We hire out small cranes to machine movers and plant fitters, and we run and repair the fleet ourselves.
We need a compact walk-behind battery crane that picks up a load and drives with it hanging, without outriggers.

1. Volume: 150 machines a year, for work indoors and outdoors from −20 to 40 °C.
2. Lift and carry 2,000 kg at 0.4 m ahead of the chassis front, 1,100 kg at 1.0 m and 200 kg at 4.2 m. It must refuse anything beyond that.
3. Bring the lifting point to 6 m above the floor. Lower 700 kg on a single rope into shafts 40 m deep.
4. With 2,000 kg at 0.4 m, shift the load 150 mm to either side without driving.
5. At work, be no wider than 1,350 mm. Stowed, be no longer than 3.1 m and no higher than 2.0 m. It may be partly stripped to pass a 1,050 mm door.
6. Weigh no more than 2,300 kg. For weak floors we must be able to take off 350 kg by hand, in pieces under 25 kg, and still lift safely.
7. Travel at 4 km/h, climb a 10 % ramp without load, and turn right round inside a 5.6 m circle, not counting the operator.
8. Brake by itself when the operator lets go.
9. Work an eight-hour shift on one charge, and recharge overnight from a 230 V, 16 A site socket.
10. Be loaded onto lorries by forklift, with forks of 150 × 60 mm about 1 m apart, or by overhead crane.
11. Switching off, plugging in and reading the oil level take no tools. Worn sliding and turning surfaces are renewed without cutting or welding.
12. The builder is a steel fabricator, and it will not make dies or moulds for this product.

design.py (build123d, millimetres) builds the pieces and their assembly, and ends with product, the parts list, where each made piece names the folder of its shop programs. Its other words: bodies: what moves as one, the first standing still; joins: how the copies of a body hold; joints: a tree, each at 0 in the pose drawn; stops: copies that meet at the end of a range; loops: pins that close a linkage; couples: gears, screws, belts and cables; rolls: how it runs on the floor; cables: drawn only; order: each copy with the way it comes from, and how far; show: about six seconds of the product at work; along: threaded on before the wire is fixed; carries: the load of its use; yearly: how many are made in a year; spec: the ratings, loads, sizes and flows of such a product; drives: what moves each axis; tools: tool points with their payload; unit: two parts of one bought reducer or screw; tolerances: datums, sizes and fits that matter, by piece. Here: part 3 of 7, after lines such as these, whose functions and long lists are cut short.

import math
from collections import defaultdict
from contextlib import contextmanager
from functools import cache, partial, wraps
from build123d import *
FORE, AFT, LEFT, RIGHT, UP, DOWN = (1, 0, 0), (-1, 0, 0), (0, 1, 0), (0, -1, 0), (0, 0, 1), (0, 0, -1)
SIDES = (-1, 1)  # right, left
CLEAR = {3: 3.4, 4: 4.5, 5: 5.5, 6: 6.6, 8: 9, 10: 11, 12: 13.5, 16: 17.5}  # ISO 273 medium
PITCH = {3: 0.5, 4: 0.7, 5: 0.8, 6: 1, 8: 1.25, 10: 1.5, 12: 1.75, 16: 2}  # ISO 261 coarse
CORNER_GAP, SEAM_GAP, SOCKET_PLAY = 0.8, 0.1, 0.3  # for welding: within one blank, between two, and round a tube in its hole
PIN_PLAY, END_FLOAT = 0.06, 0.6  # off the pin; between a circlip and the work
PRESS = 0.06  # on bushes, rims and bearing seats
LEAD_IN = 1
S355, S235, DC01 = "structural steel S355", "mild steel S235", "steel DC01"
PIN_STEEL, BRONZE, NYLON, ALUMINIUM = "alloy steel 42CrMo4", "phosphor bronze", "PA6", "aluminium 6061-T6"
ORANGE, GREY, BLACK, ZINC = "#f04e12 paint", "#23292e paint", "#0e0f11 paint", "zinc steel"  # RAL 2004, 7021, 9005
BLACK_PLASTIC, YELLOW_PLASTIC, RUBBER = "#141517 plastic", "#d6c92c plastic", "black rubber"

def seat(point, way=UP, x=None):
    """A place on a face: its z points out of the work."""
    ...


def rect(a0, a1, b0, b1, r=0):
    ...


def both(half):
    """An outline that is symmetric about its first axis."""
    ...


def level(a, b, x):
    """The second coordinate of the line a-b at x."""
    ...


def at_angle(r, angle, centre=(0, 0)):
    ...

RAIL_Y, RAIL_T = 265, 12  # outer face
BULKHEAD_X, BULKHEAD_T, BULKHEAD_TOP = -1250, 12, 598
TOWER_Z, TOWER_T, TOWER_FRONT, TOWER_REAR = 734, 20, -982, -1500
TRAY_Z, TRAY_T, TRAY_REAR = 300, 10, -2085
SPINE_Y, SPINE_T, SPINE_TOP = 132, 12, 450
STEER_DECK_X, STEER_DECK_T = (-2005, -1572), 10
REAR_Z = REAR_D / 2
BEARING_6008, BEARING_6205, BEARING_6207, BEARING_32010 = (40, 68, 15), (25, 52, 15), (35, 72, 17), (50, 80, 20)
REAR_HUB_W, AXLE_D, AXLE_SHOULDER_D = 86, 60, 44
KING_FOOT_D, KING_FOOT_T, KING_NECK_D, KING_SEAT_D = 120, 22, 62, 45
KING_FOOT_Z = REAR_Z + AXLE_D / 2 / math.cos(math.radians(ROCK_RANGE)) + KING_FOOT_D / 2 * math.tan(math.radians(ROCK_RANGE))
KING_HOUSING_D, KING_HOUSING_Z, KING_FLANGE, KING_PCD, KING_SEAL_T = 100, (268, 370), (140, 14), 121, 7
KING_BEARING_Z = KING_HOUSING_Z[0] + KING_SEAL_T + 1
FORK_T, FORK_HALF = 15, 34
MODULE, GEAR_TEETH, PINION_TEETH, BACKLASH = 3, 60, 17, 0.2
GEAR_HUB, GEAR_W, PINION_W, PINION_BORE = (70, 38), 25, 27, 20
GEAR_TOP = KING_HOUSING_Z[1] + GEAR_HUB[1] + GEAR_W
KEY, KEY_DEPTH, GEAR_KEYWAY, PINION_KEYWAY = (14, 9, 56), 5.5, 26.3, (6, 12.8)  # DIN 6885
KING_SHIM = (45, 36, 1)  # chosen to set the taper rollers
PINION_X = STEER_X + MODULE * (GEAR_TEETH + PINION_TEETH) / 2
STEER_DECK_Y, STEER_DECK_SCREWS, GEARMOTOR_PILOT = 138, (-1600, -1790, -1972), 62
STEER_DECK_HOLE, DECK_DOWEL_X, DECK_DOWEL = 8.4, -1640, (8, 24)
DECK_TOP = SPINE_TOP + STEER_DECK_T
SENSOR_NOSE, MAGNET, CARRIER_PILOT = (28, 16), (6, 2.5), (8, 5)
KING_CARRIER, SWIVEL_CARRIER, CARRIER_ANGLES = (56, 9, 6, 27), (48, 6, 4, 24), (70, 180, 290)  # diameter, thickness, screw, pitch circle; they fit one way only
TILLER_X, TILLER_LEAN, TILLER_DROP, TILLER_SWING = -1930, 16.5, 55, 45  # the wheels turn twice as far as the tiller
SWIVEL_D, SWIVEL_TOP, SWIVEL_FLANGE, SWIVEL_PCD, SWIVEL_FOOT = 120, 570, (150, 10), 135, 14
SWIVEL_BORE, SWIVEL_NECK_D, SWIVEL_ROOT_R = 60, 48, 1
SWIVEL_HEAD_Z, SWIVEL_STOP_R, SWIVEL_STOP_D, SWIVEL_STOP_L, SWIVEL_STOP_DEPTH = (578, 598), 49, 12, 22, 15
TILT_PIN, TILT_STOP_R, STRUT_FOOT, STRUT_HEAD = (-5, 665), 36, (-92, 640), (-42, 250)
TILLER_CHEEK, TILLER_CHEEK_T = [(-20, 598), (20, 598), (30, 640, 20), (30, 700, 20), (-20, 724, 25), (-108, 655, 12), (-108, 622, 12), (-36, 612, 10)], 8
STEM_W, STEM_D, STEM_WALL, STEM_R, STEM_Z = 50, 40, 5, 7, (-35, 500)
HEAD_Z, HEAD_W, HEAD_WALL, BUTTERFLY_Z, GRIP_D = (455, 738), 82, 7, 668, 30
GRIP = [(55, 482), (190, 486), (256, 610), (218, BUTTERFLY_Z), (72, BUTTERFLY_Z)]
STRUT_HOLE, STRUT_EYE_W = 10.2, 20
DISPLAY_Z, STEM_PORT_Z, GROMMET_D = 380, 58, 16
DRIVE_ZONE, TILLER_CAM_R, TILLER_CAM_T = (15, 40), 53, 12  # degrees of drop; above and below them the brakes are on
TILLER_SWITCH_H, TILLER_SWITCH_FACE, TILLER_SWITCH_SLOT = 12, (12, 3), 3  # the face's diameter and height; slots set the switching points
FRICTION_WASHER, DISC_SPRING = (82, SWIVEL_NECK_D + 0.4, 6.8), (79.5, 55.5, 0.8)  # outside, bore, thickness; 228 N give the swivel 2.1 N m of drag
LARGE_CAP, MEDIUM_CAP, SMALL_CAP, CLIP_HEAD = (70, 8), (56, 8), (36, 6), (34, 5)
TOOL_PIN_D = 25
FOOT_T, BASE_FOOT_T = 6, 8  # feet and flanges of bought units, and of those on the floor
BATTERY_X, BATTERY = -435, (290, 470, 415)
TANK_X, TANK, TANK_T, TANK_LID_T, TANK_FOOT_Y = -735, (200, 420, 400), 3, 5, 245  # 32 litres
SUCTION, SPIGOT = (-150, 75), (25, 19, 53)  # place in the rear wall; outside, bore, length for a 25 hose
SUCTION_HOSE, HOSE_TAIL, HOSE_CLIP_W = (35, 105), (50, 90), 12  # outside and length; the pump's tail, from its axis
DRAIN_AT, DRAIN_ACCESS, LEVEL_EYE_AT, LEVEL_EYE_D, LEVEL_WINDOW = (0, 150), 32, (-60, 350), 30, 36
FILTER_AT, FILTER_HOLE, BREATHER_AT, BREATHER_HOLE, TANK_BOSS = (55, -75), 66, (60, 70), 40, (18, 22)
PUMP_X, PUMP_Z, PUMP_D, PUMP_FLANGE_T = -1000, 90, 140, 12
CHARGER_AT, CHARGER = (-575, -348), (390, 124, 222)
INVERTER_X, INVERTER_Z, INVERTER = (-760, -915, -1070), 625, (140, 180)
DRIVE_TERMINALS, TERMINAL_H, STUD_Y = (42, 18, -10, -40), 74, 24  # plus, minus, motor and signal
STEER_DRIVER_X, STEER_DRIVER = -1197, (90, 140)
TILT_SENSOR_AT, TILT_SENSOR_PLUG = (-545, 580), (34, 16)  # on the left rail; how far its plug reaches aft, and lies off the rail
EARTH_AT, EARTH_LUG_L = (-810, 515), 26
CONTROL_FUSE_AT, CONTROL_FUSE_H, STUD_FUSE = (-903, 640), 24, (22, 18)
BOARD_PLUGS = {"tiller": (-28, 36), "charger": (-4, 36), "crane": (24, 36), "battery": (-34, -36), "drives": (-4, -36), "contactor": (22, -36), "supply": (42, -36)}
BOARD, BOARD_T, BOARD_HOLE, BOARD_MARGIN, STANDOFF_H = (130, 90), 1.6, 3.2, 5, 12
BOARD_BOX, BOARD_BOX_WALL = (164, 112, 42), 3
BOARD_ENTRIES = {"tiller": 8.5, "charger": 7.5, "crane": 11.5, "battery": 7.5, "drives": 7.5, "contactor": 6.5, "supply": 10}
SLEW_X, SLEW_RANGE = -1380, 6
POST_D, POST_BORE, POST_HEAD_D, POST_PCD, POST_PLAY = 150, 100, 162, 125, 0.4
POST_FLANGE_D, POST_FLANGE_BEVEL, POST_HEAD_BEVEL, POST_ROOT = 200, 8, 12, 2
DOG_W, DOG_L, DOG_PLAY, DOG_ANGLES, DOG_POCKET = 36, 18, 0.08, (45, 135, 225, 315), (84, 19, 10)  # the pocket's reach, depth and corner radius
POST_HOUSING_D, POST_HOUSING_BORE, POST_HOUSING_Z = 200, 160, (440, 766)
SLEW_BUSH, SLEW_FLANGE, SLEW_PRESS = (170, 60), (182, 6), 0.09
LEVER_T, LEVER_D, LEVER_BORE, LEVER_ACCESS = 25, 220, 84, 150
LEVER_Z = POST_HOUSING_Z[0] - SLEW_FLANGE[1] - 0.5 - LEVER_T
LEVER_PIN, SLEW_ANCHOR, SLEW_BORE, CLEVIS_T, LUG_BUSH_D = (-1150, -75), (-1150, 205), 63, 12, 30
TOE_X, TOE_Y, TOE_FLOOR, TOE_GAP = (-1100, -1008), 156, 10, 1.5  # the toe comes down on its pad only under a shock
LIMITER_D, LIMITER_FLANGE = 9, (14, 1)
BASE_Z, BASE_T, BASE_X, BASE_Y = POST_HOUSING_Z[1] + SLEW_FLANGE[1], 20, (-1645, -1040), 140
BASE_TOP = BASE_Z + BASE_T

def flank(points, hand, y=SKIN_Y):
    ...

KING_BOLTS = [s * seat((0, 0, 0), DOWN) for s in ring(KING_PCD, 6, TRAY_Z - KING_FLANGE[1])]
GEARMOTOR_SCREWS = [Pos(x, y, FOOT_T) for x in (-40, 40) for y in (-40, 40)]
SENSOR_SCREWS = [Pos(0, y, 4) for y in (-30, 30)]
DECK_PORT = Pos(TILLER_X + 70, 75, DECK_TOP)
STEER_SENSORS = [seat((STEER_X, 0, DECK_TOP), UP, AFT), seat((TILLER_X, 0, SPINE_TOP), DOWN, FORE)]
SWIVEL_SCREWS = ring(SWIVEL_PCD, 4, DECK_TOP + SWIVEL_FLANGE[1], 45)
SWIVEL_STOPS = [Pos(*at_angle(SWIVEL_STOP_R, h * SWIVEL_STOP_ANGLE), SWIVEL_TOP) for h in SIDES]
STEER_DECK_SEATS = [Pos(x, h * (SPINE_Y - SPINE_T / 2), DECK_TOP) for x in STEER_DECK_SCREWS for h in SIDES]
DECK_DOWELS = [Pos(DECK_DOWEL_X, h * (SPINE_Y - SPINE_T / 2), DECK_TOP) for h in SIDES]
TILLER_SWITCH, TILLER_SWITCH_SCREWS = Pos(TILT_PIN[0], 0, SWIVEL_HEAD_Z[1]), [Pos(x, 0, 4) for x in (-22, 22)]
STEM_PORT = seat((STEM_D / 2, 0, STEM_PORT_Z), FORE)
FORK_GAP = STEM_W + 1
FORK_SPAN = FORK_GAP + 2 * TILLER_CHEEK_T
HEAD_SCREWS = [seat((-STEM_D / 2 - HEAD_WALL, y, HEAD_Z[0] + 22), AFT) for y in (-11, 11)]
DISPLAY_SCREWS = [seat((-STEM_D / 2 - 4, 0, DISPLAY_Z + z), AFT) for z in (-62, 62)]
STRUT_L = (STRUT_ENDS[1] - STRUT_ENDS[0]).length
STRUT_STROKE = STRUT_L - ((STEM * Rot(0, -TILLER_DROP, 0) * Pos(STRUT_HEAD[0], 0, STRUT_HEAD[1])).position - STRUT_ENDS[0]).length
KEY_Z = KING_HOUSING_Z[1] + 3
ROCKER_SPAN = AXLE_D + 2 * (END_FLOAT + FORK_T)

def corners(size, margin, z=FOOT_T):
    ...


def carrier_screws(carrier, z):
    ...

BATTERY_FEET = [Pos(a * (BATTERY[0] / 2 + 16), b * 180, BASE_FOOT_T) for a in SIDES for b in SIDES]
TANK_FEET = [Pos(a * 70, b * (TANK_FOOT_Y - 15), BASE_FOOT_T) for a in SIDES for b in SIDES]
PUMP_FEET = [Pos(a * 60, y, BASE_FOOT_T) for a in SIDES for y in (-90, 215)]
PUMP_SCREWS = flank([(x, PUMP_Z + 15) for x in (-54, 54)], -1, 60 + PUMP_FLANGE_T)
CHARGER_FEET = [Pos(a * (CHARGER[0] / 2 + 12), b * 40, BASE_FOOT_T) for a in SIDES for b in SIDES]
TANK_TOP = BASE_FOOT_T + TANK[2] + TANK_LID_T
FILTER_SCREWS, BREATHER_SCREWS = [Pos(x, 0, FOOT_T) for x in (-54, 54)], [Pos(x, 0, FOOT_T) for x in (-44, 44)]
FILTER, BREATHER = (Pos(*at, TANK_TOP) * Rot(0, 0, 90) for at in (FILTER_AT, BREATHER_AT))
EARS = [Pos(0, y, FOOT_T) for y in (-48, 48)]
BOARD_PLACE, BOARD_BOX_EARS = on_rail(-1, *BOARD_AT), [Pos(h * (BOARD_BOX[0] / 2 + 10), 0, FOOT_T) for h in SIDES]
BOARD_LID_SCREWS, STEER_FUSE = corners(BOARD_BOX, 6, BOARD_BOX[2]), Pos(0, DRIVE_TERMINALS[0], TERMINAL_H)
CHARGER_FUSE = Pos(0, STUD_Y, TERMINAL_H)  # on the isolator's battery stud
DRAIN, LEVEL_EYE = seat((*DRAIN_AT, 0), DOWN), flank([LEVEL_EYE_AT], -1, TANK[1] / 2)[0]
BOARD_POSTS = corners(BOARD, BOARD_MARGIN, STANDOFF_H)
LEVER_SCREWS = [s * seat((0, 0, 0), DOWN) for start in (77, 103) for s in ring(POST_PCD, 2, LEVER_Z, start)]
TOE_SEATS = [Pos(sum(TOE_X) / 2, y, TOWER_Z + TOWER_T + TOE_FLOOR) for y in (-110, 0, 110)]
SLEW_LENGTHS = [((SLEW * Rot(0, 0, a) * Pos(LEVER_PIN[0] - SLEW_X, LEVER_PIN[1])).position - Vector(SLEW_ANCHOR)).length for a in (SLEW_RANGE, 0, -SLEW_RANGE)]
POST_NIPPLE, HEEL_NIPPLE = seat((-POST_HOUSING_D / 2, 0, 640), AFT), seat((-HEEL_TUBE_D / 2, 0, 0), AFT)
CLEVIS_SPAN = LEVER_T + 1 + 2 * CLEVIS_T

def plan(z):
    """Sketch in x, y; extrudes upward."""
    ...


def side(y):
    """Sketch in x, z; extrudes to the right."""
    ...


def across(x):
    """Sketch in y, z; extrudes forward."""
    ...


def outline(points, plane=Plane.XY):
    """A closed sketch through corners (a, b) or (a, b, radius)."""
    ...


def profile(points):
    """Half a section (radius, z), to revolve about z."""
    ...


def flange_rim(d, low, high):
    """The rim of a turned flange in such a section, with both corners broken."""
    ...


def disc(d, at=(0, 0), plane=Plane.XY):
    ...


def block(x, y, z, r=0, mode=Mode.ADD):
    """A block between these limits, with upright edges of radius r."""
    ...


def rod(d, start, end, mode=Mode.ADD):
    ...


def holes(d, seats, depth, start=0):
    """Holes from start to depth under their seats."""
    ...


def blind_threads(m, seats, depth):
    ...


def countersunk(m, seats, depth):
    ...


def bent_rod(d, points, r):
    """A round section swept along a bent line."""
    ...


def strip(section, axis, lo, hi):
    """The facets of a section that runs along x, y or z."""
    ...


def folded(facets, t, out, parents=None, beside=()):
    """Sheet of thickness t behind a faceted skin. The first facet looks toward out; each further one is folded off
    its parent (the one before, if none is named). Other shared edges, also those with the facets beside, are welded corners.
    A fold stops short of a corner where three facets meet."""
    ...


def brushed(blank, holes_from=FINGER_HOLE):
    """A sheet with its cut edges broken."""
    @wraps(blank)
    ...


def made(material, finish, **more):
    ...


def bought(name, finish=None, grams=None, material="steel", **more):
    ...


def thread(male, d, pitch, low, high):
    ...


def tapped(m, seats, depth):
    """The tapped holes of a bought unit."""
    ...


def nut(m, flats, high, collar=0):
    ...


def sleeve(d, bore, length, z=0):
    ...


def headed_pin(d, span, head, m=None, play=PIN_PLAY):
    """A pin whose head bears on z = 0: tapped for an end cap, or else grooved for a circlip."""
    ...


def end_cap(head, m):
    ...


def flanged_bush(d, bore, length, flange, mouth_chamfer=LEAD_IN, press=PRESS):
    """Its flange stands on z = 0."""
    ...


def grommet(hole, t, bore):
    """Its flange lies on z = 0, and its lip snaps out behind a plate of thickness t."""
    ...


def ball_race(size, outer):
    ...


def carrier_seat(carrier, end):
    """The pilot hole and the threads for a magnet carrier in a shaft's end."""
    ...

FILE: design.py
@made(S355, GREY)
def make_kingpin():
    r, seat_r, top, foot_top = BEARING_32010[0] / 2, KING_SEAT_D / 2 - 0.02, GEAR_TOP - KING_SHIM[2], KING_FOOT_Z + KING_FOOT_T
    with BuildPart() as part:
        revolve(profile([(0, KING_FOOT_Z), *flange_rim(KING_FOOT_D, KING_FOOT_Z, foot_top), (KING_NECK_D / 2 + 6, foot_top), (KING_NECK_D / 2, foot_top + 6), (KING_NECK_D / 2, KING_BEARING_Z - 1),
                         (KING_NECK_D / 2 - 1, KING_BEARING_Z), (r, KING_BEARING_Z), (r, KING_HOUSING_Z[1] - 2), (r - LEAD_IN, KING_HOUSING_Z[1] - 1), (seat_r, KING_HOUSING_Z[1] - 1), (seat_r, top - LEAD_IN), (seat_r - LEAD_IN, top), (0, top)]), Axis.Z)
        extrude(outline(rect(-KEY[0] / 2, KEY[0] / 2, KEY_Z, KEY_Z + KEY[2], KEY[0] / 2 - 0.01), across(KING_SEAT_D / 2 - KEY_DEPTH)), amount=KEY[1], mode=Mode.SUBTRACT)
        carrier_seat(KING_CARRIER, Pos(0, 0, top))
    return part.part


@bought("shim ring DIN 988 36 x 45 x 1", "steel", 4)
def make_kingpin_shim():
    return sleeve(*KING_SHIM)


@bought("parallel key DIN 6885 A 14 x 9 x 56", "steel", 52)
def make_kingpin_key():
    with BuildPart() as part:
        extrude(outline(rect(-KEY[0] / 2, KEY[0] / 2, 0, KEY[2], KEY[0] / 2 - 0.01), across(0)), amount=KEY[1])
    return part.part


@made(S355, GREY)
def make_kingpin_cheek():
    top = KING_FOOT_Z - REAR_Z
    with BuildPart() as part:
        extrude(outline([(-FORK_HALF, top), (-FORK_HALF, -FORK_HALF, 30), (FORK_HALF, -FORK_HALF, 30), (FORK_HALF, top)], across(0)), amount=FORK_T / 2, both=True)
        holes(TOOL_PIN_D, [seat((FORK_T, 0, 0), FORE)], 2 * FORK_T)
    return part.part


@made(PIN_STEEL, ZINC)
def make_rocker_pin():
    return headed_pin(TOOL_PIN_D, ROCKER_SPAN, CLIP_HEAD)


@made(S355, GREY)
def make_kingpin_housing():
    (low, top), r, seat_r, flange_z, c = KING_HOUSING_Z, KING_HOUSING_D / 2, BEARING_32010[1] / 2, TRAY_Z - KING_FLANGE[1], LEAD_IN
    with BuildPart() as part:
        revolve(profile([(seat_r + c, low), (r - c, low), (r, low + c), (r, flange_z), *flange_rim(KING_FLANGE[0], flange_z, TRAY_Z), (r, TRAY_Z), (r, top - c), (r - c, top), (seat_r + c, top), (seat_r, top - c),
                         (seat_r, top - BEARING_32010[2]), (seat_r - 5, top - BEARING_32010[2]), (seat_r - 5, KING_BEARING_Z + BEARING_32010[2]), (seat_r, KING_BEARING_Z + BEARING_32010[2]), (seat_r, low + c)]), Axis.Z)
        holes(CLEAR[10], KING_BOLTS, KING_FLANGE[1])
    return part.part


@bought("taper roller bearing 32010", "steel", 220)
def make_bearing_32010_inner_ring():
    bore, _, width = BEARING_32010
    with BuildPart() as part:
        revolve(profile([(bore / 2, 0), (36, 0), (31, width), (bore / 2, width)]), Axis.Z)
    return part.part


@bought("taper roller bearing 32010", "steel", 150)
def make_bearing_32010_outer_ring():
    _, d, width = BEARING_32010
    with BuildPart() as part:
        revolve(profile([(36.05, 0), (d / 2, 0), (d / 2, width), (31.05, width)]), Axis.Z)
    return part.part


@bought("shaft seal DIN 3760 62 x 80 x 7", RUBBER, 25, "rubber NBR")
def make_kingpin_seal():
    return sleeve(BEARING_32010[1], KING_NECK_D, KING_SEAL_T)


def spur_gear(teeth):
    """20 degree involute teeth, with one of them on the x axis."""
    pitch_r, pressure = MODULE * teeth / 2, math.radians(20)
    base, root, tip = pitch_r * math.cos(pressure), pitch_r - 1.25 * MODULE, pitch_r + MODULE
    involute = lambda a: math.tan(a) - a
    half = lambda r: math.degrees((math.pi * MODULE / 2 - BACKLASH) / 2 / pitch_r + involute(pressure) - involute(math.acos(min(1, base / r))))
    radii = [max(base, root) + (tip - max(base, root)) * (k / 4) ** 1.5 for k in range(5)]
    edges = []
    for centre in (360 * k / teeth for k in range(teeth)):
        for h in SIDES:
            edges.append(Edge.make_spline([Vector(at_angle(r, centre + h * half(r))) for r in radii]))
            if root < base:
                edges.append(Edge.make_line(at_angle(root, centre + h * half(root)), at_angle(base, centre + h * half(root))))
        edges.append(Edge.make_three_point_arc(*(at_angle(tip, centre + h * half(tip)) for h in (-1, 0, 1))))
        edges.append(Edge.make_three_point_arc(*(at_angle(root, centre + a) for a in (half(root), 180 / teeth, 360 / teeth - half(root)))))
    return Face(Wire(edges))


@made(PIN_STEEL, "blackened steel")
def make_steering_gear():
    height = GEAR_HUB[1] + GEAR_W
    with BuildPart() as part:
        extrude(Pos(0, 0, GEAR_HUB[1]) * spur_gear(GEAR_TEETH), amount=GEAR_W, dir=UP)
        rod(GEAR_HUB[0], (0, 0, 0), (0, 0, GEAR_HUB[1]))
        holes(KING_SEAT_D, [Pos(0, 0, height)], height)
        block((0, GEAR_KEYWAY), (-KEY[0] / 2, KEY[0] / 2), (0, height), mode=Mode.SUBTRACT)
    return part.part


@made(PIN_STEEL, "blackened steel")
def make_steering_pinion():
    with BuildPart() as part:
        extrude(spur_gear(PINION_TEETH), amount=PINION_W, dir=UP)
        holes(PINION_BORE, [Pos(0, 0, PINION_W)], PINION_W)
        block((0, PINION_KEYWAY[1]), (-PINION_KEYWAY[0] / 2, PINION_KEYWAY[0] / 2), (0, PINION_W), mode=Mode.SUBTRACT)
    return part.part


GEARMOTOR = "steering gearmotor: brushless motor 24 V 400 W with encoder, planetary gearbox 1:100"
PINION_DROP = DECK_TOP - GEAR_TOP - 1

@bought(GEARMOTOR, BLACK, 6200, "aluminium A356")
def make_steering_motor():
    with BuildPart() as part:
        block((-50, 50), (-50, 50), (0, FOOT_T), 8)
        holes(GEARMOTOR_PILOT - 10, [Pos(0, 0, FOOT_T)], FOOT_T)
        revolve(profile([(0, 40), (13.4, 40), (13.4, -8), (GEARMOTOR_PILOT / 2 - 0.1, -8), (GEARMOTOR_PILOT / 2 - 0.1, 0), (45, 0), (45, 95), (40, 99), (40, 205), (30, 205), (30, 232), (0, 232)]), Axis.Z)
        holes(CLEAR[8], GEARMOTOR_SCREWS, FOOT_T)
    return part.part


@bought(GEARMOTOR, "steel", 330, PIN_STEEL, threads=tapped(8, [seat((0, 0, 0.5 - PINION_DROP - PINION_W), DOWN)], 18))
def make_steering_motor_shaft():
    end = 0.5 - PINION_DROP - PINION_W
    with BuildPart() as part:
        revolve(profile([(0, 39.9), (13, 39.9), (13, -PINION_DROP), (PINION_BORE / 2 - 0.01, -PINION_DROP), (PINION_BORE / 2 - 0.01, end), (0, end)]), Axis.Z)
        block((6, PINION_KEYWAY[1] - 0.3), (-PINION_KEYWAY[0] / 2, PINION_KEYWAY[0] / 2), (end + 2, -PINION_DROP - 2))
        holes(8, [seat((0, 0, end), DOWN)], 18)
    return part.part


@made(S355, GREY)
@brushed
def make_steering_deck():
    with BuildPart() as part:
        extrude(outline(rect(*STEER_DECK_X, -STEER_DECK_Y, STEER_DECK_Y, 6), plan(SPINE_TOP)), amount=STEER_DECK_T)
        holes(STEER_DECK_HOLE, STEER_DECK_SEATS, STEER_DECK_T)
        holes(DECK_DOWEL[0], DECK_DOWELS, STEER_DECK_T)
        holes(GEARMOTOR_PILOT + 0.1, [Pos(PINION_X, 0, DECK_TOP)], STEER_DECK_T)
        holes(8, [Pos(PINION_X, 0, DECK_TOP) * s for s in GEARMOTOR_SCREWS], FOOT_T + STEER_DECK_T)
        holes(SENSOR_NOSE[0] + 0.4, STEER_SENSORS, STEER_DECK_T)
        holes(5, [sensor * s for sensor in STEER_SENSORS for s in SENSOR_SCREWS], 4 + STEER_DECK_T)
        holes(6, [Pos(TILLER_X, 0, 0) * s for s in SWIVEL_SCREWS], SWIVEL_FLANGE[1] + STEER_DECK_T)
        holes(GROMMET_D, [DECK_PORT], STEER_DECK_T)
    return part.part


@bought("cable grommet for a 16 hole in 10 plate", RUBBER, 2, "rubber EPDM")
def make_deck_grommet():
    return grommet(GROMMET_D, STEER_DECK_T, 9)


@bought("hardened dowel ISO 8734 8 x 24", "steel", 9)
def make_deck_dowel():
    return dowel(DECK_DOWEL[0] + 0.01, DECK_DOWEL[1])  # m6


@bought("Hall angle sensor, absolute encoder, two channels, 24 V", BLACK_PLASTIC, 70, "PBT-GF30")
def make_angle_sensor():
    with BuildPart() as part:
        block((-9, 9), (-38, 38), (0, 4), 8)
        rod(42, (0, 0, 0), (0, 0, 20))
        rod(SENSOR_NOSE[0], (0, 0, -SENSOR_NOSE[1]), (0, 0, 0))
        rod(12, (0, 0, 11), (34, 0, 11))
        holes(CLEAR[5], SENSOR_SCREWS, 4)
    return part.part


@bought("encoder magnet 6 x 2.5, diametrically magnetised, nickel-plated", "nickel", 0.5, "neodymium")
def make_sensor_magnet():
    with BuildPart() as part:
        extrude(disc(MAGNET[0]), amount=-MAGNET[1])
    return part.part


def magnet_carrier(carrier):
    """A shaft's end cap of non-magnetic metal: its pilot centres the magnet's pocket, and its screws clock it."""
    (d, t, m, _), r, length = carrier, CARRIER_PILOT[0] / 2 - 0.02, CARRIER_PILOT[1]
    with BuildPart() as part:
        revolve(profile([(0, -length), (r - 0.5, -length), (r, 0.5 - length), (r, 0), (d / 2, 0), (d / 2, t - LEAD_IN), (d / 2 - LEAD_IN, t), (0, t)]), Axis.Z)
        holes(MAGNET[0] + 0.1, [Pos(0, 0, t)], MAGNET[1])
        countersunk(m, carrier_screws(carrier, t), t)
    return part.part


@made(ALUMINIUM, "aluminium")
def make_kingpin_magnet_carrier():
    return magnet_carrier(KING_CARRIER)


@made(ALUMINIUM, "aluminium")
def make_tiller_magnet_carrier():
    return magnet_carrier(SWIVEL_CARRIER)


@made(S355, ZINC)
def make_large_cap():
    return end_cap(LARGE_CAP, 12)


@made(S355, ZINC)
def make_medium_cap():
    return end_cap(MEDIUM_CAP, 12)


@made(S355, ZINC)
def make_small_cap():
    return end_cap(SMALL_CAP, 8)


@made(S235, ZINC)
def make_plain_cap():
    return sleeve(SMALL_CAP[0], CLEAR[8], SMALL_CAP[1])


@made(S355, ZINC)
def make_axle_cap():
    return end_cap((AXLE_SHOULDER_D + 2, MEDIUM_CAP[1]), 12)


# ---- Tiller ----
@made(ALUMINIUM, "aluminium")
def make_swivel_housing():
    (_, d, width), r, c = BEARING_6008, SWIVEL_D / 2, LEAD_IN
    floor = DECK_TOP + SWIVEL_FOOT + width
    with BuildPart() as part:
        revolve(profile([(d / 2 + c, DECK_TOP), (SWIVEL_FLANGE[0] / 2, DECK_TOP), (SWIVEL_FLANGE[0] / 2, DECK_TOP + SWIVEL_FLANGE[1]), (r, DECK_TOP + SWIVEL_FLANGE[1]), (r, SWIVEL_TOP), (d / 2 + c, SWIVEL_TOP),
                         (d / 2, SWIVEL_TOP - c), (d / 2, SWIVEL_TOP - width), (SWIVEL_BORE / 2, SWIVEL_TOP - width), (SWIVEL_BORE / 2, floor), (d / 2, floor), (d / 2, DECK_TOP + c)]), Axis.Z)
        holes(CLEAR[6], SWIVEL_SCREWS, SWIVEL_FLANGE[1])
        holes(SWIVEL_STOP_D, SWIVEL_STOPS, SWIVEL_STOP_DEPTH)
    return part.part


@made(S355, BLACK)
def make_swivel_shaft():
    r, neck, low, (head, top) = BEARING_6008[0] / 2, SWIVEL_NECK_D / 2, DECK_TOP + SWIVEL_FOOT + 0.5, SWIVEL_HEAD_Z
    with BuildPart() as part:
        revolve(profile([(0, low), (r - LEAD_IN, low), (r, low + LEAD_IN), (r, SWIVEL_TOP, SWIVEL_ROOT_R), (neck, SWIVEL_TOP), (neck, head), *flange_rim(SWIVEL_D, head, top), (0, top)]), Axis.Z)
        carrier_seat(SWIVEL_CARRIER, seat((0, 0, low), DOWN, FORE))
        blind_threads(5, [TILLER_SWITCH * s * Pos(0, 0, -4) for s in TILLER_SWITCH_SCREWS], 10)
        holes(SWIVEL_STOP_D, [seat((SWIVEL_STOP_R, 0, head), DOWN)], SWIVEL_STOP_DEPTH)
    return part.part


@bought("ball bearing 6008-2RS", "steel", 85)
def make_bearing_6008_inner_ring():
    with BuildPart() as part:
        add(ball_race(BEARING_6008, False))
        fillet([e for e in part.edges().filter_by(GeomType.CIRCLE) if math.isclose(2 * e.radius, BEARING_6008[0])], SWIVEL_ROOT_R + 0.2)
    return part.part


@bought("ball bearing 6008-2RS", "steel", 110)
def make_bearing_6008_outer_ring():
    return ball_race(BEARING_6008, True)


@made(S235, "steel")
def make_swivel_spacer():
    return sleeve(SWIVEL_NECK_D, BEARING_6008[0] + 0.5, SWIVEL_TOP - DECK_TOP - SWIVEL_FOOT - 2 * BEARING_6008[2])


@made("acetal (POM)", BLACK_PLASTIC)
def make_friction_washer():
    """It rubs on the housing, and is relieved over the bearing."""
    (d, bore, t), step_r, relief_r = FRICTION_WASHER, DISC_SPRING[1] / 2 - 0.2, BEARING_6008[1] / 2 + 2
    with BuildPart() as part:
        revolve(profile([(bore / 2, 1), (relief_r, 1), (relief_r, 0), (d / 2, 0), (d / 2, t), (step_r, t), (step_r, t + 0.6), (bore / 2, t + 0.6)]), Axis.Z)
    return part.part


@bought("bearing preload disc spring 79.5 x 55.5 x 0.8, 2.3 high free, 228 N", "blackened steel", 16, "spring steel", flexible=True)
def make_disc_spring():
    (d, bore, t), gap = DISC_SPRING, SWIVEL_HEAD_Z[0] - SWIVEL_TOP - FRICTION_WASHER[2]
    with BuildPart() as part:
        revolve(profile([(bore / 2, -0.2), (d / 2, gap - t), (d / 2, gap), (bore / 2, t - 0.2)]), Axis.Z)
    return part.part


@bought("inductive safety switch, flat case with slotted feet, 12 mm face, 4 mm range, assured off at 6 mm, two channels, 24 V", BLACK_PLASTIC, 45, "PBT-GF30")
def make_tiller_switch():
    face_d, face_h = TILLER_SWITCH_FACE
    with BuildPart() as part:
        block((-31, 31), (-7, 7), (0, 4), 5)
        block((-14, 14), (-18, 18), (0, TILLER_SWITCH_H - face_h), 3)
        rod(face_d, (0, 0, 0), (0, 0, TILLER_SWITCH_H))
        with BuildSketch():
            with Locations(*((s.position.X, 0) for s in TILLER_SWITCH_SCREWS)):
                SlotCenterToCenter(TILLER_SWITCH_SLOT, CLEAR[5])
        extrude(amount=4, mode=Mode.SUBTRACT)
    return part.part


@made(S355, GREY)
def make_tiller_cam():
    """It stands over the tiller switch only in the driving zone."""
    first, last = (at_angle(1.5 * TILLER_CAM_R, 270 - TILLER_LEAN - drop) for drop in DRIVE_ZONE)
    with BuildPart() as part:
        extrude(outline([(-STEM_D / 2, level((0, 0), last, -STEM_D / 2)), (-STEM_D / 2, STEM_Z[0]), first, last], side(0)), amount=TILLER_CAM_T / 2, both=True)
        rod(2 * TILLER_CAM_R, (0, -TILLER_CAM_T, 0), (0, TILLER_CAM_T, 0), Mode.INTERSECT)
    return part.part


def dowel(d, length):
    with BuildPart() as part:
        revolve(profile([(0, 0), (0.4 * d, 0), (d / 2, 0.1 * d), (d / 2, length - 0.1 * d), (0.4 * d, length), (0, length)]), Axis.Z)
    return part.part


@bought("ISO2338 12x22")
def make_stop_dowel():
    return dowel(SWIVEL_STOP_D, SWIVEL_STOP_L)


def spring_pin():
    with BuildPart() as part:
        add(dowel(10, 70))
        holes(6, [Pos(0, 0, 70)], 70)
        block((0, 5), (-0.4, 0.4), (0, 70), mode=Mode.SUBTRACT)
    return part.part


@bought("heavy spring pin ISO 8752 10 x 70", "blackened steel", 27, "spring steel")
def make_tiller_stop_pin():
    return spring_pin()


@bought("ISO7040 M10", ZINC)
def make_lock_nut_m10():
    return nut(10, 16, 8.4, 3)


@made(S355, BLACK)
def make_tiller_cheek():
    with BuildPart() as part:
        extrude(outline(TILLER_CHEEK, side(0)), amount=TILLER_CHEEK_T / 2, both=True)
        with BuildSketch(side(0)):
            with Locations(TILT_PIN):
                SlotArc(Edge.make_circle(TILT_STOP_R, start_angle=90 + TILLER_LEAN, end_angle=90 + TILLER_LEAN + TILLER_DROP), 10.3)
        extrude(amount=TILLER_CHEEK_T, both=True, mode=Mode.SUBTRACT)
        holes(TOOL_PIN_D, flank([TILT_PIN], 1, TILLER_CHEEK_T), 2 * TILLER_CHEEK_T)
        holes(STRUT_HOLE, flank([STRUT_FOOT], 1, TILLER_CHEEK_T), 2 * TILLER_CHEEK_T)
    return part.part


@made(PIN_STEEL, ZINC)
def make_tiller_pin():
    return headed_pin(TOOL_PIN_D, FORK_SPAN, CLIP_HEAD)


@made(S235, GREY)
def make_tiller_stem():
    d, w = STEM_D / 2, STEM_W / 2
    with BuildPart() as part:
        block((-d, d), (-w, w), STEM_Z, STEM_R)
        block((STEM_WALL - d, d - STEM_WALL), (STEM_WALL - w, w - STEM_WALL), STEM_Z, STEM_R - STEM_WALL, Mode.SUBTRACT)
        holes(TOOL_PIN_D, flank([(0, 0)], 1, w), STEM_W)
        holes(10, flank([(0, TILT_STOP_R)], 1, w), STEM_W)
        holes(5, [*HEAD_SCREWS, *DISPLAY_SCREWS], 14)
        holes(GROMMET_D, [STEM_PORT, seat((-d, 0, DISPLAY_Z), AFT)], STEM_WALL + 1)
    return part.part


@bought("cable grommet for a 16 hole in 5 plate", RUBBER, 1, "rubber EPDM")
def make_stem_grommet():
    return grommet(GROMMET_D, STEM_WALL, 9)


@made(S355, GREY)
def make_strut_lug():
    root = -STEM_D / 2 - STRUT_HEAD[0]
    with BuildPart() as part:
        extrude(outline([(root, -24), (root, 24), (-14, 12, 10), (-14, -12, 10)], side(0)), amount=TILLER_CHEEK_T / 2, both=True)
        holes(STRUT_HOLE, flank([(0, 0)], 1, TILLER_CHEEK_T), 2 * TILLER_CHEEK_T)
    return part.part


GAS_SPRING = "gas spring 500 N, stroke 80, with damping"


@bought(GAS_SPRING, BLACK, 160)
def make_gas_spring_tube():
    with BuildPart() as part:
        rod(19, (12, 0, 0), (140, 0, 0))
        rod(20, (0, END_FLOAT - FORK_GAP / 2, 0), (0, FORK_GAP / 2 - END_FLOAT, 0))
        rod(10, (0, 0, 0), (14, 0, 0))
        rod(10.1, (0, -FORK_GAP, 0), (0, FORK_GAP, 0), Mode.SUBTRACT)
        rod(14, (126 - STRUT_STROKE - 8, 0, 0), (126, 0, 0), Mode.SUBTRACT)
        rod(8.1, (120, 0, 0), (140, 0, 0), Mode.SUBTRACT)
    return part.part


@bought(GAS_SPRING, "chrome", 60)
def make_gas_spring_rod():
    with BuildPart() as part:
        rod(13.9, (118, 0, 0), (126, 0, 0))
        rod(8, (126, 0, 0), (STRUT_L, 0, 0))
        rod(20, (STRUT_L, END_FLOAT - STRUT_EYE_W / 2, 0), (STRUT_L, STRUT_EYE_W / 2 - END_FLOAT, 0))
        rod(10.1, (STRUT_L, -10, 0), (STRUT_L, 10, 0), Mode.SUBTRACT)
    return part.part


TILLER_HEAD = "CAN tiller head with butterfly throttle, crane buttons and belly reversing switch"


@bought(TILLER_HEAD, "#3c424b plastic", 1500, "PA6-GF30")
def make_tiller_head():
    (low, top), w = HEAD_Z, HEAD_W / 2
    with BuildPart() as part:
        extrude(outline([(-STEM_D / 2 - HEAD_WALL, low), (32, low, 6), (42, 600, 60), (40, top - 22, 20), (-40, top - 22, 20), (-42, 600, 60), (-STEM_D / 2 - HEAD_WALL, low + 45)], side(0)), amount=w, both=True)
        fillet(part.edges().filter_by(lambda e: abs(abs(e.center().Y) - w) < 0.01 and e.center().X > 30), 5)
        extrude(outline([(y, z, *r) for z, y, *r in both([(low + 20, 60), (low + 20, 150, 10), (low + 50, 158, 10), (590, 58, 30), (640, w - 1)])], across(-14)), amount=28)
        block((-STEM_D / 2 - 0.2, STEM_D / 2 + 0.2), (-STEM_W / 2 - 0.2, STEM_W / 2 + 0.2), (low, STEM_Z[1]), 5, Mode.SUBTRACT)
        holes(CLEAR[5], HEAD_SCREWS, 12)
        for hand in SIDES:
            add(grip(hand), mode=Mode.SUBTRACT)
        add(make_horn_button(), mode=Mode.SUBTRACT)
    return part.part


@bought(TILLER_HEAD, "#f26a1b plastic", 12, "PA6")
def make_horn_button():
    with BuildPart() as part:
        extrude(outline(rect(-28, 28, 622, 668, 5), across(37)), amount=7)
    return part.part


def grip(hand):
    with BuildPart(mode=Mode.PRIVATE) as part:
        bent_rod(GRIP_D, [(0, hand * y, z) for y, z in GRIP], 38)
    return part.part


@bought(TILLER_HEAD, BLACK_PLASTIC, 260, "PA6-GF30")
def make_tiller_grip():
    return grip(1)


@bought(TILLER_HEAD, "#f26a1b plastic", 30, "PA6")
def make_butterfly():
    with BuildPart() as part:
        rod(62, (0, HEAD_W / 2, BUTTERFLY_Z), (0, HEAD_W / 2 + 14, BUTTERFLY_Z))
        rod(44, (0, HEAD_W / 2, BUTTERFLY_Z), (0, GRIP[-1][0], BUTTERFLY_Z))
        block((-46, 46), (HEAD_W / 2 + 4, GRIP[-1][0]), (BUTTERFLY_Z - 5, BUTTERFLY_Z + 5), 8)
    return part.part


@bought(TILLER_HEAD, "#f26a1b plastic", 4, "PA6")
def make_crane_button():
    with BuildPart() as part:
        block((-7, 7), (-15, 15), (0, 6), 5)
    return part.part


@bought(TILLER_HEAD, "#b3141f plastic", 60, "PA6")
def make_belly_stop_button():
    top = HEAD_Z[1]
    with BuildPart() as part:
        extrude(outline([(-20, top - 22), (20, top - 22), (34, top - 14, 3), (22, top, 14), (-22, top, 14), (-34, top - 14, 3)], side(0)), amount=HEAD_W / 2 + 4, both=True)
    return part.part


@bought("5 inch IP66 touch display, CAN, 24 V", BLACK_PLASTIC, 700, "PC-ABS")
def make_display():
    x = -STEM_D / 2
    with BuildPart() as part:
        block((x - 4, x), (-15, 15), (DISPLAY_Z - 70, DISPLAY_Z + 70))
        extrude(outline([(x - 2, DISPLAY_Z - 52), (x - 2, DISPLAY_Z + 52), (x - 34, DISPLAY_Z + 54, 5), (x - 58, DISPLAY_Z - 40, 5), (x - 40, DISPLAY_Z - 52)], side(0)), amount=70, both=True)
        holes(CLEAR[5], DISPLAY_SCREWS, 4)
    return part.part


# ---- Supply and power pack ----
@bought("lithium iron phosphate battery 24 V 340 Ah with BMS, protection, thermistors and 500 W heating mats that the charger feeds first in frost", "#2f3a45 paint", 87000)
def make_battery():
    x, y, z = BATTERY[0] / 2, BATTERY[1] / 2, BATTERY[2]
    with BuildPart() as part:
        block((-x, x), (-y, y), (0, z - 30), 8)
        block((-x - 2, x + 2), (-y - 2, y + 2), (z - 30, z), 10)
        block((-x - 28, x + 28), (-200, 200), (0, BASE_FOOT_T), 8)
        for h in SIDES:
            rod(26, (-100, h * 150, z), (-100, h * 150, z + 22))
            block((-12, 12), (h * 190, h * 215), (z, z + 26), 4)
        block((-112, -88), (-20, 20), (z, z + 18), 4)
        holes(CLEAR[8], BATTERY_FEET, BASE_FOOT_T)
    return part.part


@bought("battery charger 110/230 V to 24 V 100 A with fan, CAN and drive-away interlock contact", "#1d2733 paint", 8000, "aluminium 6063-T6")
def make_charger():
    x, y, z = CHARGER[0] / 2, CHARGER[1] / 2, CHARGER[2]
    with BuildPart() as part:
        block((-x, x), (-y, y), (0, z), 6)
        block((-x - 23, x + 23), (-55, 55), (0, BASE_FOOT_T), 6)
        with BuildSketch(side(-y)):
            with Locations((65, 130)):
                for r in (66, 46, 26):
                    Circle(r)
                    Circle(r - 12, mode=Mode.SUBTRACT)
            with Locations((-60, 110)):
                with GridLocations(16, 1, 5, 1):
                    Rectangle(7, 90)
        extrude(amount=-5, mode=Mode.SUBTRACT)
        holes(CLEAR[8], CHARGER_FEET, BASE_FOOT_T)
    return part.part


@bought("AC pump motor 24 V 3 kW with encoder and foot", BLACK, 19000, threads=tapped(8, [s * Pos(0, 0, -PUMP_FLANGE_T) for s in PUMP_SCREWS], 16))
def make_pump_motor():
    with BuildPart() as part:
        block((-PUMP_D / 2, PUMP_D / 2), (-105, 230), (0, BASE_FOOT_T), 8)
        block((-40, 40), (-50, 180), (0, 40))
        rod(PUMP_D, (0, -60, PUMP_Z), (0, 190, PUMP_Z))
        rod(96, (0, 190, PUMP_Z), (0, 222, PUMP_Z))
        rod(50, (0, -72, PUMP_Z), (0, -60, PUMP_Z))
        block((-35, 35), (90, 170), (PUMP_Z, PUMP_Z + 95), 6)
        holes(CLEAR[8], PUMP_FEET, BASE_FOOT_T)
        holes(8, PUMP_SCREWS, PUMP_FLANGE_T + 16, PUMP_FLANGE_T)
    return part.part


@bought("hydraulic gear pump 4.3 cm3, 170 bar, two-bolt flange, G3/4 inlet with a tail for 25 hose", "aluminium", 2400, "aluminium 6061-T6")
def make_gear_pump():
    with BuildPart() as part:
        extrude(outline(rect(-42, 42, PUMP_Z - 55, PUMP_Z + 45, 22), side(-60)), amount=115)
        extrude(outline(rect(-65, 65, PUMP_Z - 2, PUMP_Z + 32, 12), side(-60)), amount=PUMP_FLANGE_T)
        holes(CLEAR[8], PUMP_SCREWS, PUMP_FLANGE_T)
        rod(50.1, (0, -72.5, PUMP_Z), (0, -60, PUMP_Z), Mode.SUBTRACT)
        rod(32, (42, *SUCTION), (HOSE_TAIL[0], *SUCTION))
        rod(SPIGOT[0], (HOSE_TAIL[0], *SUCTION), (HOSE_TAIL[1], *SUCTION))
        rod(SPIGOT[1], (42, *SUCTION), (HOSE_TAIL[1], *SUCTION), Mode.SUBTRACT)
        rod(22, (-42, SUCTION[0], PUMP_Z - 15), (-62, SUCTION[0], PUMP_Z - 15))
    return part.part


@made(S235, BLACK)
def make_tank_base():
    with BuildPart() as part:
        extrude(outline(rect(-TANK[0] / 2 - 6, TANK[0] / 2 + 6, -TANK_FOOT_Y, TANK_FOOT_Y, 8)), amount=BASE_FOOT_T)
        holes(CLEAR[8], TANK_FEET, BASE_FOOT_T)
        holes(12, [DRAIN], BASE_FOOT_T)
    return part.part


@made(S235, BLACK)
def make_tank_shell():
    x, y = TANK[0] / 2, TANK[1] / 2
    with BuildPart() as part:
        add(folded(strip(both([(TANK_T - x, y), (x, y)]), "z", BASE_FOOT_T, BASE_FOOT_T + TANK[2]), TANK_T, LEFT))
        holes(LEVEL_EYE_D, [LEVEL_EYE], TANK_T)
    return part.part


@made(S235, BLACK)
def make_tank_back():
    with BuildPart() as part:
        extrude(outline(rect(-TANK[1] / 2, TANK[1] / 2, BASE_FOOT_T, BASE_FOOT_T + TANK[2]), across(-TANK[0] / 2)), amount=TANK_T)
        holes(SPIGOT[0] + SOCKET_PLAY, [seat((-TANK[0] / 2, *SUCTION), AFT)], TANK_T)
    return part.part


@made(S235, BLACK)
def make_tank_lid():
    with BuildPart() as part:
        extrude(outline(rect(-TANK[0] / 2 - 4, TANK[0] / 2 + 4, -TANK[1] / 2 - 4, TANK[1] / 2 + 4, 6), plan(TANK_TOP)), amount=-TANK_LID_T)
        for place, d, screws in ((FILTER, FILTER_HOLE, FILTER_SCREWS), (BREATHER, BREATHER_HOLE, BREATHER_SCREWS)):
            holes(d, [place], TANK_LID_T)
            holes(CLEAR[8], [place * s for s in screws], FOOT_T + TANK_LID_T)
    return part.part


@made(S235, BLACK)
def make_tank_boss():
    """Seal-welded under the lid, so that no screw hole leads into the oil."""
    d, length = TANK_BOSS
    with BuildPart() as part:
        extrude(disc(d), amount=-length)
        blind_threads(8, [HERE], 12)
    return part.part


@made(S235, BLACK)
def make_suction_spigot():
    return sleeve(*SPIGOT)


@bought("suction hose SAE 100R4, 25 x 35, 105 long", RUBBER, 70, "rubber NBR")
def make_suction_hose():
    return sleeve(SUCTION_HOSE[0], SPIGOT[0], SUCTION_HOSE[1])


@bought("worm-drive hose clip DIN 3017 25 to 40", "stainless steel", 22, "stainless steel 304")
def make_hose_clip():
    r, w = SUCTION_HOSE[0] / 2, HOSE_CLIP_W / 2
    with BuildPart() as part:
        revolve(profile(rect(r, r + 0.8, -w, w)), Axis.Z)
        block((r + 0.2, r + 11), (-11, 11), (-w, w), 3)
    return part.part


@bought("magnetic drain plug M12 with bonded seal", ZINC, 22, threads=thread(True, 12, PITCH[12], -8, 0))
def make_drain_plug():
    with BuildPart() as part:
        revolve(profile([(0, -8), (6, -8), (6, 0), (10, 0), (10, 3), (0, 3)]), Axis.Z)
        extrude(outline([at_angle(13 / math.sqrt(3), a) for a in range(0, 360, 60)]), amount=8)
    return part.part


@bought("push-in oil level eye 30 with its NBR seal", "clear", 12, "PA6")
def make_level_eye():
    r = LEVEL_EYE_D / 2
    with BuildPart() as part:
        revolve(profile([(r - 4, -TANK_T - 3), (r - 1, -TANK_T - 3), (r + 0.5, -TANK_T), (r, -TANK_T), (r, 0), (r + 4, 0), (r + 4, 3), (r - 3, 6), (0, 6), (0, 3), (r - 4, 3)]), Axis.Z)
    return part.part


@bought("tank-top return filter 10 micron, 30 L/min, G1/2, with its gasket", "aluminium", 700, "aluminium A380")
def make_return_filter():
    with BuildPart() as part:
        block((-66, 66), (-20, 20), (0, FOOT_T), 18)
        revolve(profile([(0, -230), (12, -230), (12, -75), (FILTER_HOLE / 2 - 1, -70), (FILTER_HOLE / 2 - 1, 0), (42, 0), (42, 42), (34, 48), (0, 48)]), Axis.Z)
        rod(28, (0, 0, 24), (0, 56, 24))
        holes(CLEAR[8], FILTER_SCREWS, FOOT_T)
    return part.part


@bought("filler breather with strainer and gasket", BLACK_PLASTIC, 150, "PA6-GF30")
def make_filler_breather():
    with BuildPart() as part:
        block((-56, 56), (-18, 18), (0, FOOT_T), 16)
        revolve(profile([(0, -80), (BREATHER_HOLE / 2 - 1, -80), (BREATHER_HOLE / 2 - 1, 0), (26, 0), (26, 20), (33, 20), (33, 46, 6), (0, 46)]), Axis.Z)
        holes(CLEAR[8], BREATHER_SCREWS, FOOT_T)
    return part.part


def drive_case(size, fused=False):
    """A sealed, finless drive on its heat-spreading base, with plus and minus studs, a motor gland and a signal plug."""
    x, y = size[0] / 2, size[1] / 2
    with BuildPart() as part:
        block((-x, x), (-y, y), (0, FOOT_T), 6)
        block((2 - x, x - 2), (18 - y, y - 18), (FOOT_T, 55), 10)
        for d, at in zip((14, 14, 26), DRIVE_TERMINALS):
            rod(d, (0, at, 55), (0, at, TERMINAL_H))
        block((-26, 26), (DRIVE_TERMINALS[3] - 9, DRIVE_TERMINALS[3] + 9), (55, TERMINAL_H), 3)
        if fused:
            holes(8, [STEER_FUSE], 14)
        holes(CLEAR[6], corners(size, 9), FOOT_T)
    return part.part


@bought("AC traction inverter 24 V 250 A, IP65, CAN, with brake output, tiller and belly switch inputs", BLACK_PLASTIC, 1700, "aluminium A380")
def make_traction_inverter():
    return drive_case(INVERTER)


@bought("AC pump inverter 24 V 350 A, IP65, CAN", BLACK_PLASTIC, 1900, "aluminium A380")
def make_pump_inverter():
    return drive_case(INVERTER)


@bought("steer-by-wire driver 24 V 50 A, IP65, CAN, two sensor inputs", BLACK_PLASTIC, 700, "aluminium A380", threads=tapped(8, [STEER_FUSE], 14))
def make_steering_driver():
    return drive_case(STEER_DRIVER, True)


def stud_fuse():
    d, high = STUD_FUSE
    with BuildPart() as part:
        revolve(profile([(0, -10), (4, -10), (4, 0), (d / 2, 0), (d / 2, high), (0, high)]), Axis.Z)
    return part.part


@bought("terminal fuse 60 A with M8 stud", BLACK_PLASTIC, 35, "PBT-GF30", threads=thread(True, 8, PITCH[8], -10, 0))
def make_steering_fuse():
    return stud_fuse()


@bought("terminal fuse 125 A with M8 stud", BLACK_PLASTIC, 35, "PBT-GF30", threads=thread(True, 8, PITCH[8], -10, 0))
def make_charger_fuse():
    return stud_fuse()


@bought("two-axis tilt sensor for upright mounting, two channels, CAN, 24 V", BLACK_PLASTIC, 150, "PBT-GF30")
def make_tilt_sensor():
    reach, high = TILT_SENSOR_PLUG
    with BuildPart() as part:
        block((-14, 14), (-58, 58), (0, FOOT_T), 8)
        block((-20, 20), (-38, 38), (0, 30), 4)
        rod(12, (0, 0, high), (reach, 0, high))
        holes(CLEAR[6], EARS, FOOT_T)
    return part.part


def switchgear(width, knob=0):
    """A body between two ears, with a power stud at its top and its bottom."""
    high = TERMINAL_H - 18
    with BuildPart() as part:
        block((-14, 14), (-58, 58), (0, FOOT_T), 8)
        block((-width / 2, width / 2), (-38, 38), (0, high), 6)
        for h in SIDES:
            rod(14, (0, h * STUD_Y, high), (0, h * STUD_Y, TERMINAL_H))
        if knob:
            block((-width / 2, width / 2), (-7, 7), (high, high + knob), 5)
        holes(CLEAR[6], EARS, FOOT_T)
    return part.part


@bought("battery isolator switch 24 V 400 A", "#b3141f plastic", 450, "PA6-GF30", threads=tapped(8, [CHARGER_FUSE], 12))
def make_isolator_switch():
    with BuildPart() as part:
        add(switchgear(70, 45))
        holes(8, [CHARGER_FUSE], 12)
    return part.part


@bought("fuse 400 A in holder", BLACK_PLASTIC, 200, "PBT-GF30")
def make_main_fuse():
    return switchgear(36)


@bought("fuse 10 A in sealed holder", BLACK_PLASTIC, 50, "PBT-GF30")
def make_control_fuse():
    with BuildPart() as part:
        block((-11, 11), (-58, 58), (0, FOOT_T), 8)
        block((-11, 11), (-38, 38), (0, CONTROL_FUSE_H), 4)
        for h in SIDES:
            rod(8, (0, h * STUD_Y, CONTROL_FUSE_H), (0, h * STUD_Y, CONTROL_FUSE_H + 10))
        holes(CLEAR[6], EARS, FOOT_T)
    return part.part


@bought("line contactor 24 V 400 A, coil 12 W, with auxiliary contact", BLACK_PLASTIC, 750, "PBT-GF30")
def make_line_contactor():
    return switchgear(58)


@bought("mains inlet IEC 60309 230 V 16 A, with earth and a contact that the plug opens", "#1f4fa8 plastic", 180, "PA6")
def make_charge_inlet():
    with BuildPart() as part:
        block((-14, 14), (-58, 58), (0, FOOT_T), 8)
        block((-34, 34), (-36, 36), (0, 50), 6)
        revolve(profile([(0, 50), (27, 50), (27, 105), (23, 105), (23, 66), (0, 66)]), Axis.Z)
        holes(CLEAR[6], EARS, FOOT_T)
    return part.part


@bought("ring terminal DIN 46234 6-2.5", "tin", 2, "copper")
def make_earth_lug():
    with BuildPart() as part:
        extrude(disc(11), amount=0.8)
        block((0, EARTH_LUG_L - 8), (-2, 2), (0, 0.8))
        rod(4.5, (EARTH_LUG_L - 10, 0, 2.3), (EARTH_LUG_L, 0, 2.3))
        holes(6.5, [Pos(0, 0, 0.8)], 0.8)
    return part.part


@made("FR4", "green")
def make_stop_board():
    with BuildPart() as part:
        extrude(outline(rect(-BOARD[0] / 2, BOARD[0] / 2, -BOARD[1] / 2, BOARD[1] / 2, 3)), amount=BOARD_T)
        holes(BOARD_HOLE, corners(BOARD, BOARD_MARGIN, BOARD_T), BOARD_T)
    return part.part


@bought("die-cast enclosure 164 x 112 x 42, IP66, with membrane cable entries and a vent", "#8d9296 paint", 420, "aluminium A380", threads=tapped(3, [*BOARD_POSTS, *BOARD_LID_SCREWS], 9))
def make_board_box():
    x, y, high, t = BOARD_BOX[0] / 2, BOARD_BOX[1] / 2, BOARD_BOX[2], BOARD_BOX_WALL
    with BuildPart() as part:
        block((-x, x), (-y, y), (0, high), 6)
        block((-x - 18, x + 18), (-12, 12), (0, FOOT_T), 8)
        block((t - x, x - t), (t - y, y - t), (t, high), 3, Mode.SUBTRACT)
        for d, seats in ((7, BOARD_POSTS), (10, BOARD_LID_SCREWS)):
            for s in seats:
                rod(d, (s.position.X, s.position.Y, 0), s.position)
            holes(3, seats, 9)
        for name, (u, v) in BOARD_PLUGS.items():
            holes(BOARD_ENTRIES[name], [seat((u, math.copysign(y, v), STANDOFF_H + BOARD_T + 4), (0, v, 0))], t)
        holes(CLEAR[6], BOARD_BOX_EARS, FOOT_T)
    return part.part


@bought("lid 164 x 112 for the enclosure, with its gasket", "#8d9296 paint", 150, "aluminium A380")
def make_board_box_lid():
    x, y, high = BOARD_BOX[0] / 2, BOARD_BOX[1] / 2, BOARD_BOX[2]
    with BuildPart() as part:
        block((-x, x), (-y, y), (high, high + BOARD_BOX_WALL), 6)
        holes(CLEAR[3], BOARD_LID_SCREWS, 0, -BOARD_BOX_WALL)
    return part.part

# ---- Slew ----
@made(S355, GREY)
def make_post_housing():
    (low, top), (d, length), c = POST_HOUSING_Z, SLEW_BUSH, LEAD_IN
    with BuildPart() as part:
        revolve(profile([(d / 2 + c, low), (POST_HOUSING_D / 2, low), (POST_HOUSING_D / 2, top), (d / 2 + c, top), (d / 2, top - c), (d / 2, top - length - 2), (POST_HOUSING_BORE / 2, top - length - 2),
                         (POST_HOUSING_BORE / 2, low + length + 2), (d / 2, low + length + 2), (d / 2, low + c)]), Axis.Z)
        holes(6, [POST_NIPPLE], POST_HOUSING_D / 4)
    return part.part


@made(BRONZE, "bronze")
def make_slew_bush():
    return flanged_bush(SLEW_BUSH[0], POST_D, SLEW_BUSH[1], SLEW_FLANGE, POST_ROOT + LEAD_IN, SLEW_PRESS)


@made(S355, ORANGE)
def make_slew_post():
    r, low, top = (POST_D - POST_PLAY) / 2, LEVER_Z + LEVER_T, BASE_TOP + BASE_T
    flange, head, a, b = POST_FLANGE_D / 2, POST_HEAD_D / 2, POST_FLANGE_BEVEL, POST_HEAD_BEVEL
    end, w, c = low - DOG_L, (DOG_W - DOG_PLAY) / 2, LEAD_IN
    with BuildPart() as part:
        revolve(profile([(POST_BORE / 2, end), (r - 2, end), (r, end + 2), (r, low), (POST_BORE / 2, low)]), Axis.Z)
        dogs = [Rot(0, 0, angle) * outline([(c - w, end), (w - c, end), (w, end + c), (w, low), (-w, low), (-w, end + c)], across(POST_BORE / 4)) for angle in DOG_ANGLES]
        extrude(dogs, amount=r, mode=Mode.INTERSECT)
        revolve(profile([(POST_BORE / 2, low), (r, low), (r, BASE_Z - POST_ROOT), (r + POST_ROOT, BASE_Z), (flange - a, BASE_Z), (flange, BASE_Z + a), (flange, BASE_TOP - a),
                         (flange - a, BASE_TOP), (head, BASE_TOP), (head, top - b), (head - b, top), (POST_BORE / 2 + 4, top), (POST_BORE / 2, top - 4)]), Axis.Z)
        blind_threads(12, [s * Pos(0, 0, -LEVER_T) for s in LEVER_SCREWS], 24)
    return part.part


@made(S355, ZINC)
def make_slew_lever():
    x, y = LEVER_PIN[0] - SLEW_X, LEVER_PIN[1]
    with BuildPart() as part:
        extrude(disc(LEVER_D, plane=plan(LEVER_Z)), amount=LEVER_T)
        extrude(outline([(0, -90), (x - 60, y - 22), (x, y - 34, 20), (x + 33, y - 32, 22), (x + 33, y + 32, 22), (x - 45, y + 32), (60, 50)], plan(LEVER_Z)), amount=LEVER_T)
        holes(LEVER_BORE, [Pos(0, 0, LEVER_Z + LEVER_T)], LEVER_T)
        holes(TOOL_PIN_D, [Pos(x, y, LEVER_Z + LEVER_T)], LEVER_T)
        holes(CLEAR[12], LEVER_SCREWS, LEVER_T)
        reach, depth, corner = DOG_POCKET
        pocket = outline([(LEVER_BORE / 4, -DOG_W / 2), (reach, -DOG_W / 2, corner), (reach, DOG_W / 2, corner), (LEVER_BORE / 4, DOG_W / 2)], plan(LEVER_Z + LEVER_T))
        extrude([Rot(0, 0, angle) * pocket for angle in DOG_ANGLES], amount=-depth, mode=Mode.SUBTRACT)
    return part.part


@made(S355, GREY)
def make_slew_lug():
    root, rear = RAIL_Y - RAIL_T - SLEW_ANCHOR[1], BULKHEAD_X - SLEW_ANCHOR[0]
    with BuildPart() as part:
        extrude(outline([(rear, root), (rear, -70), (-36, -27), (22, -27, 22), (60, root)]), amount=LEVER_T)
        holes(LUG_BUSH_D, [Pos(0, 0, LEVER_T)], LEVER_T)
    return part.part


@made(BRONZE, "bronze")
def make_lug_bush():
    """Pressed into the slew lug from above, it takes the wear of the cylinder's pin."""
    bore, r = TOOL_PIN_D / 2, (LUG_BUSH_D + PRESS) / 2
    with BuildPart() as part:
        revolve(profile([(bore, 0), (r - LEAD_IN, 0), (r, LEAD_IN), (r, LEVER_T), (bore, LEVER_T)]), Axis.Z)
    return part.part


def clevis(x, way):
    block((x - way * 24, x + way * 46), (-24, 24), (-CLEVIS_SPAN / 2, CLEVIS_SPAN / 2), 12)
    block((x - way * 25, x + way * 34), (-25, 25), (CLEVIS_T - CLEVIS_SPAN / 2, CLEVIS_SPAN / 2 - CLEVIS_T), mode=Mode.SUBTRACT)
    holes(TOOL_PIN_D, [Pos(x, 0, CLEVIS_SPAN)], 2 * CLEVIS_SPAN)


SLEW_CYLINDER = "double-acting hydraulic cylinder 63/30, stroke 48, 170 bar, with holding valve and position sensor"
SLEW_PISTON = (70, 95)  # with the rod fully in


@bought(SLEW_CYLINDER, BLACK, 3600)
def make_slew_cylinder_barrel():
    stroke = SLEW_LENGTHS[2] - SLEW_LENGTHS[0]
    with BuildPart() as part:
        clevis(0, 1)
        rod(SLEW_BORE + 12, (45, 0, 0), (190, 0, 0))
        block((62, 160), (-16, 16), (26, 58), 4)
        rod(SLEW_BORE, (SLEW_PISTON[0], 0, 0), (SLEW_PISTON[1] + stroke, 0, 0), Mode.SUBTRACT)
        rod(30.1, (SLEW_PISTON[1], 0, 0), (190, 0, 0), Mode.SUBTRACT)
    return part.part


@bought(SLEW_CYLINDER, "chrome", 1700)
def make_slew_cylinder_rod():
    out = SLEW_LENGTHS[1] - SLEW_LENGTHS[0]
    with BuildPart() as part:
        clevis(SLEW_LENGTHS[1], -1)
        rod(30, (SLEW_PISTON[1] + out, 0, 0), (SLEW_LENGTHS[1] - 40, 0, 0))
        rod(SLEW_BORE - 0.1, (SLEW_PISTON[0] + out, 0, 0), (SLEW_PISTON[1] + out, 0, 0))
    return part.part


@made(PIN_STEEL, ZINC)
def make_clevis_pin():
    return headed_pin(TOOL_PIN_D, CLEVIS_SPAN, CLIP_HEAD)


@made(NYLON, YELLOW_PLASTIC)
def make_toe_pad():
    low = TOWER_Z + TOWER_T
    with BuildPart() as part:
        block(TOE_X, (-TOE_Y, TOE_Y), (low, BASE_Z - TOE_GAP), 42)
        holes(LIMITER_D, TOE_SEATS, TOE_FLOOR)
        holes(LIMITER_FLANGE[0] + 1, TOE_SEATS, LIMITER_FLANGE[1], -10)
    return part.part


@bought("flanged compression limiter for M6, 9 x 10", ZINC, 3)
def make_pad_sleeve():
    (d, t), bore, r = LIMITER_FLANGE, CLEAR[6] / 2, LIMITER_D / 2
    with BuildPart() as part:
        revolve(profile([(bore, 0), (d / 2, 0), (d / 2, -t), (r, -t), (r, -TOE_FLOOR), (bore, -TOE_FLOOR)]), Axis.Z)
    return part.part
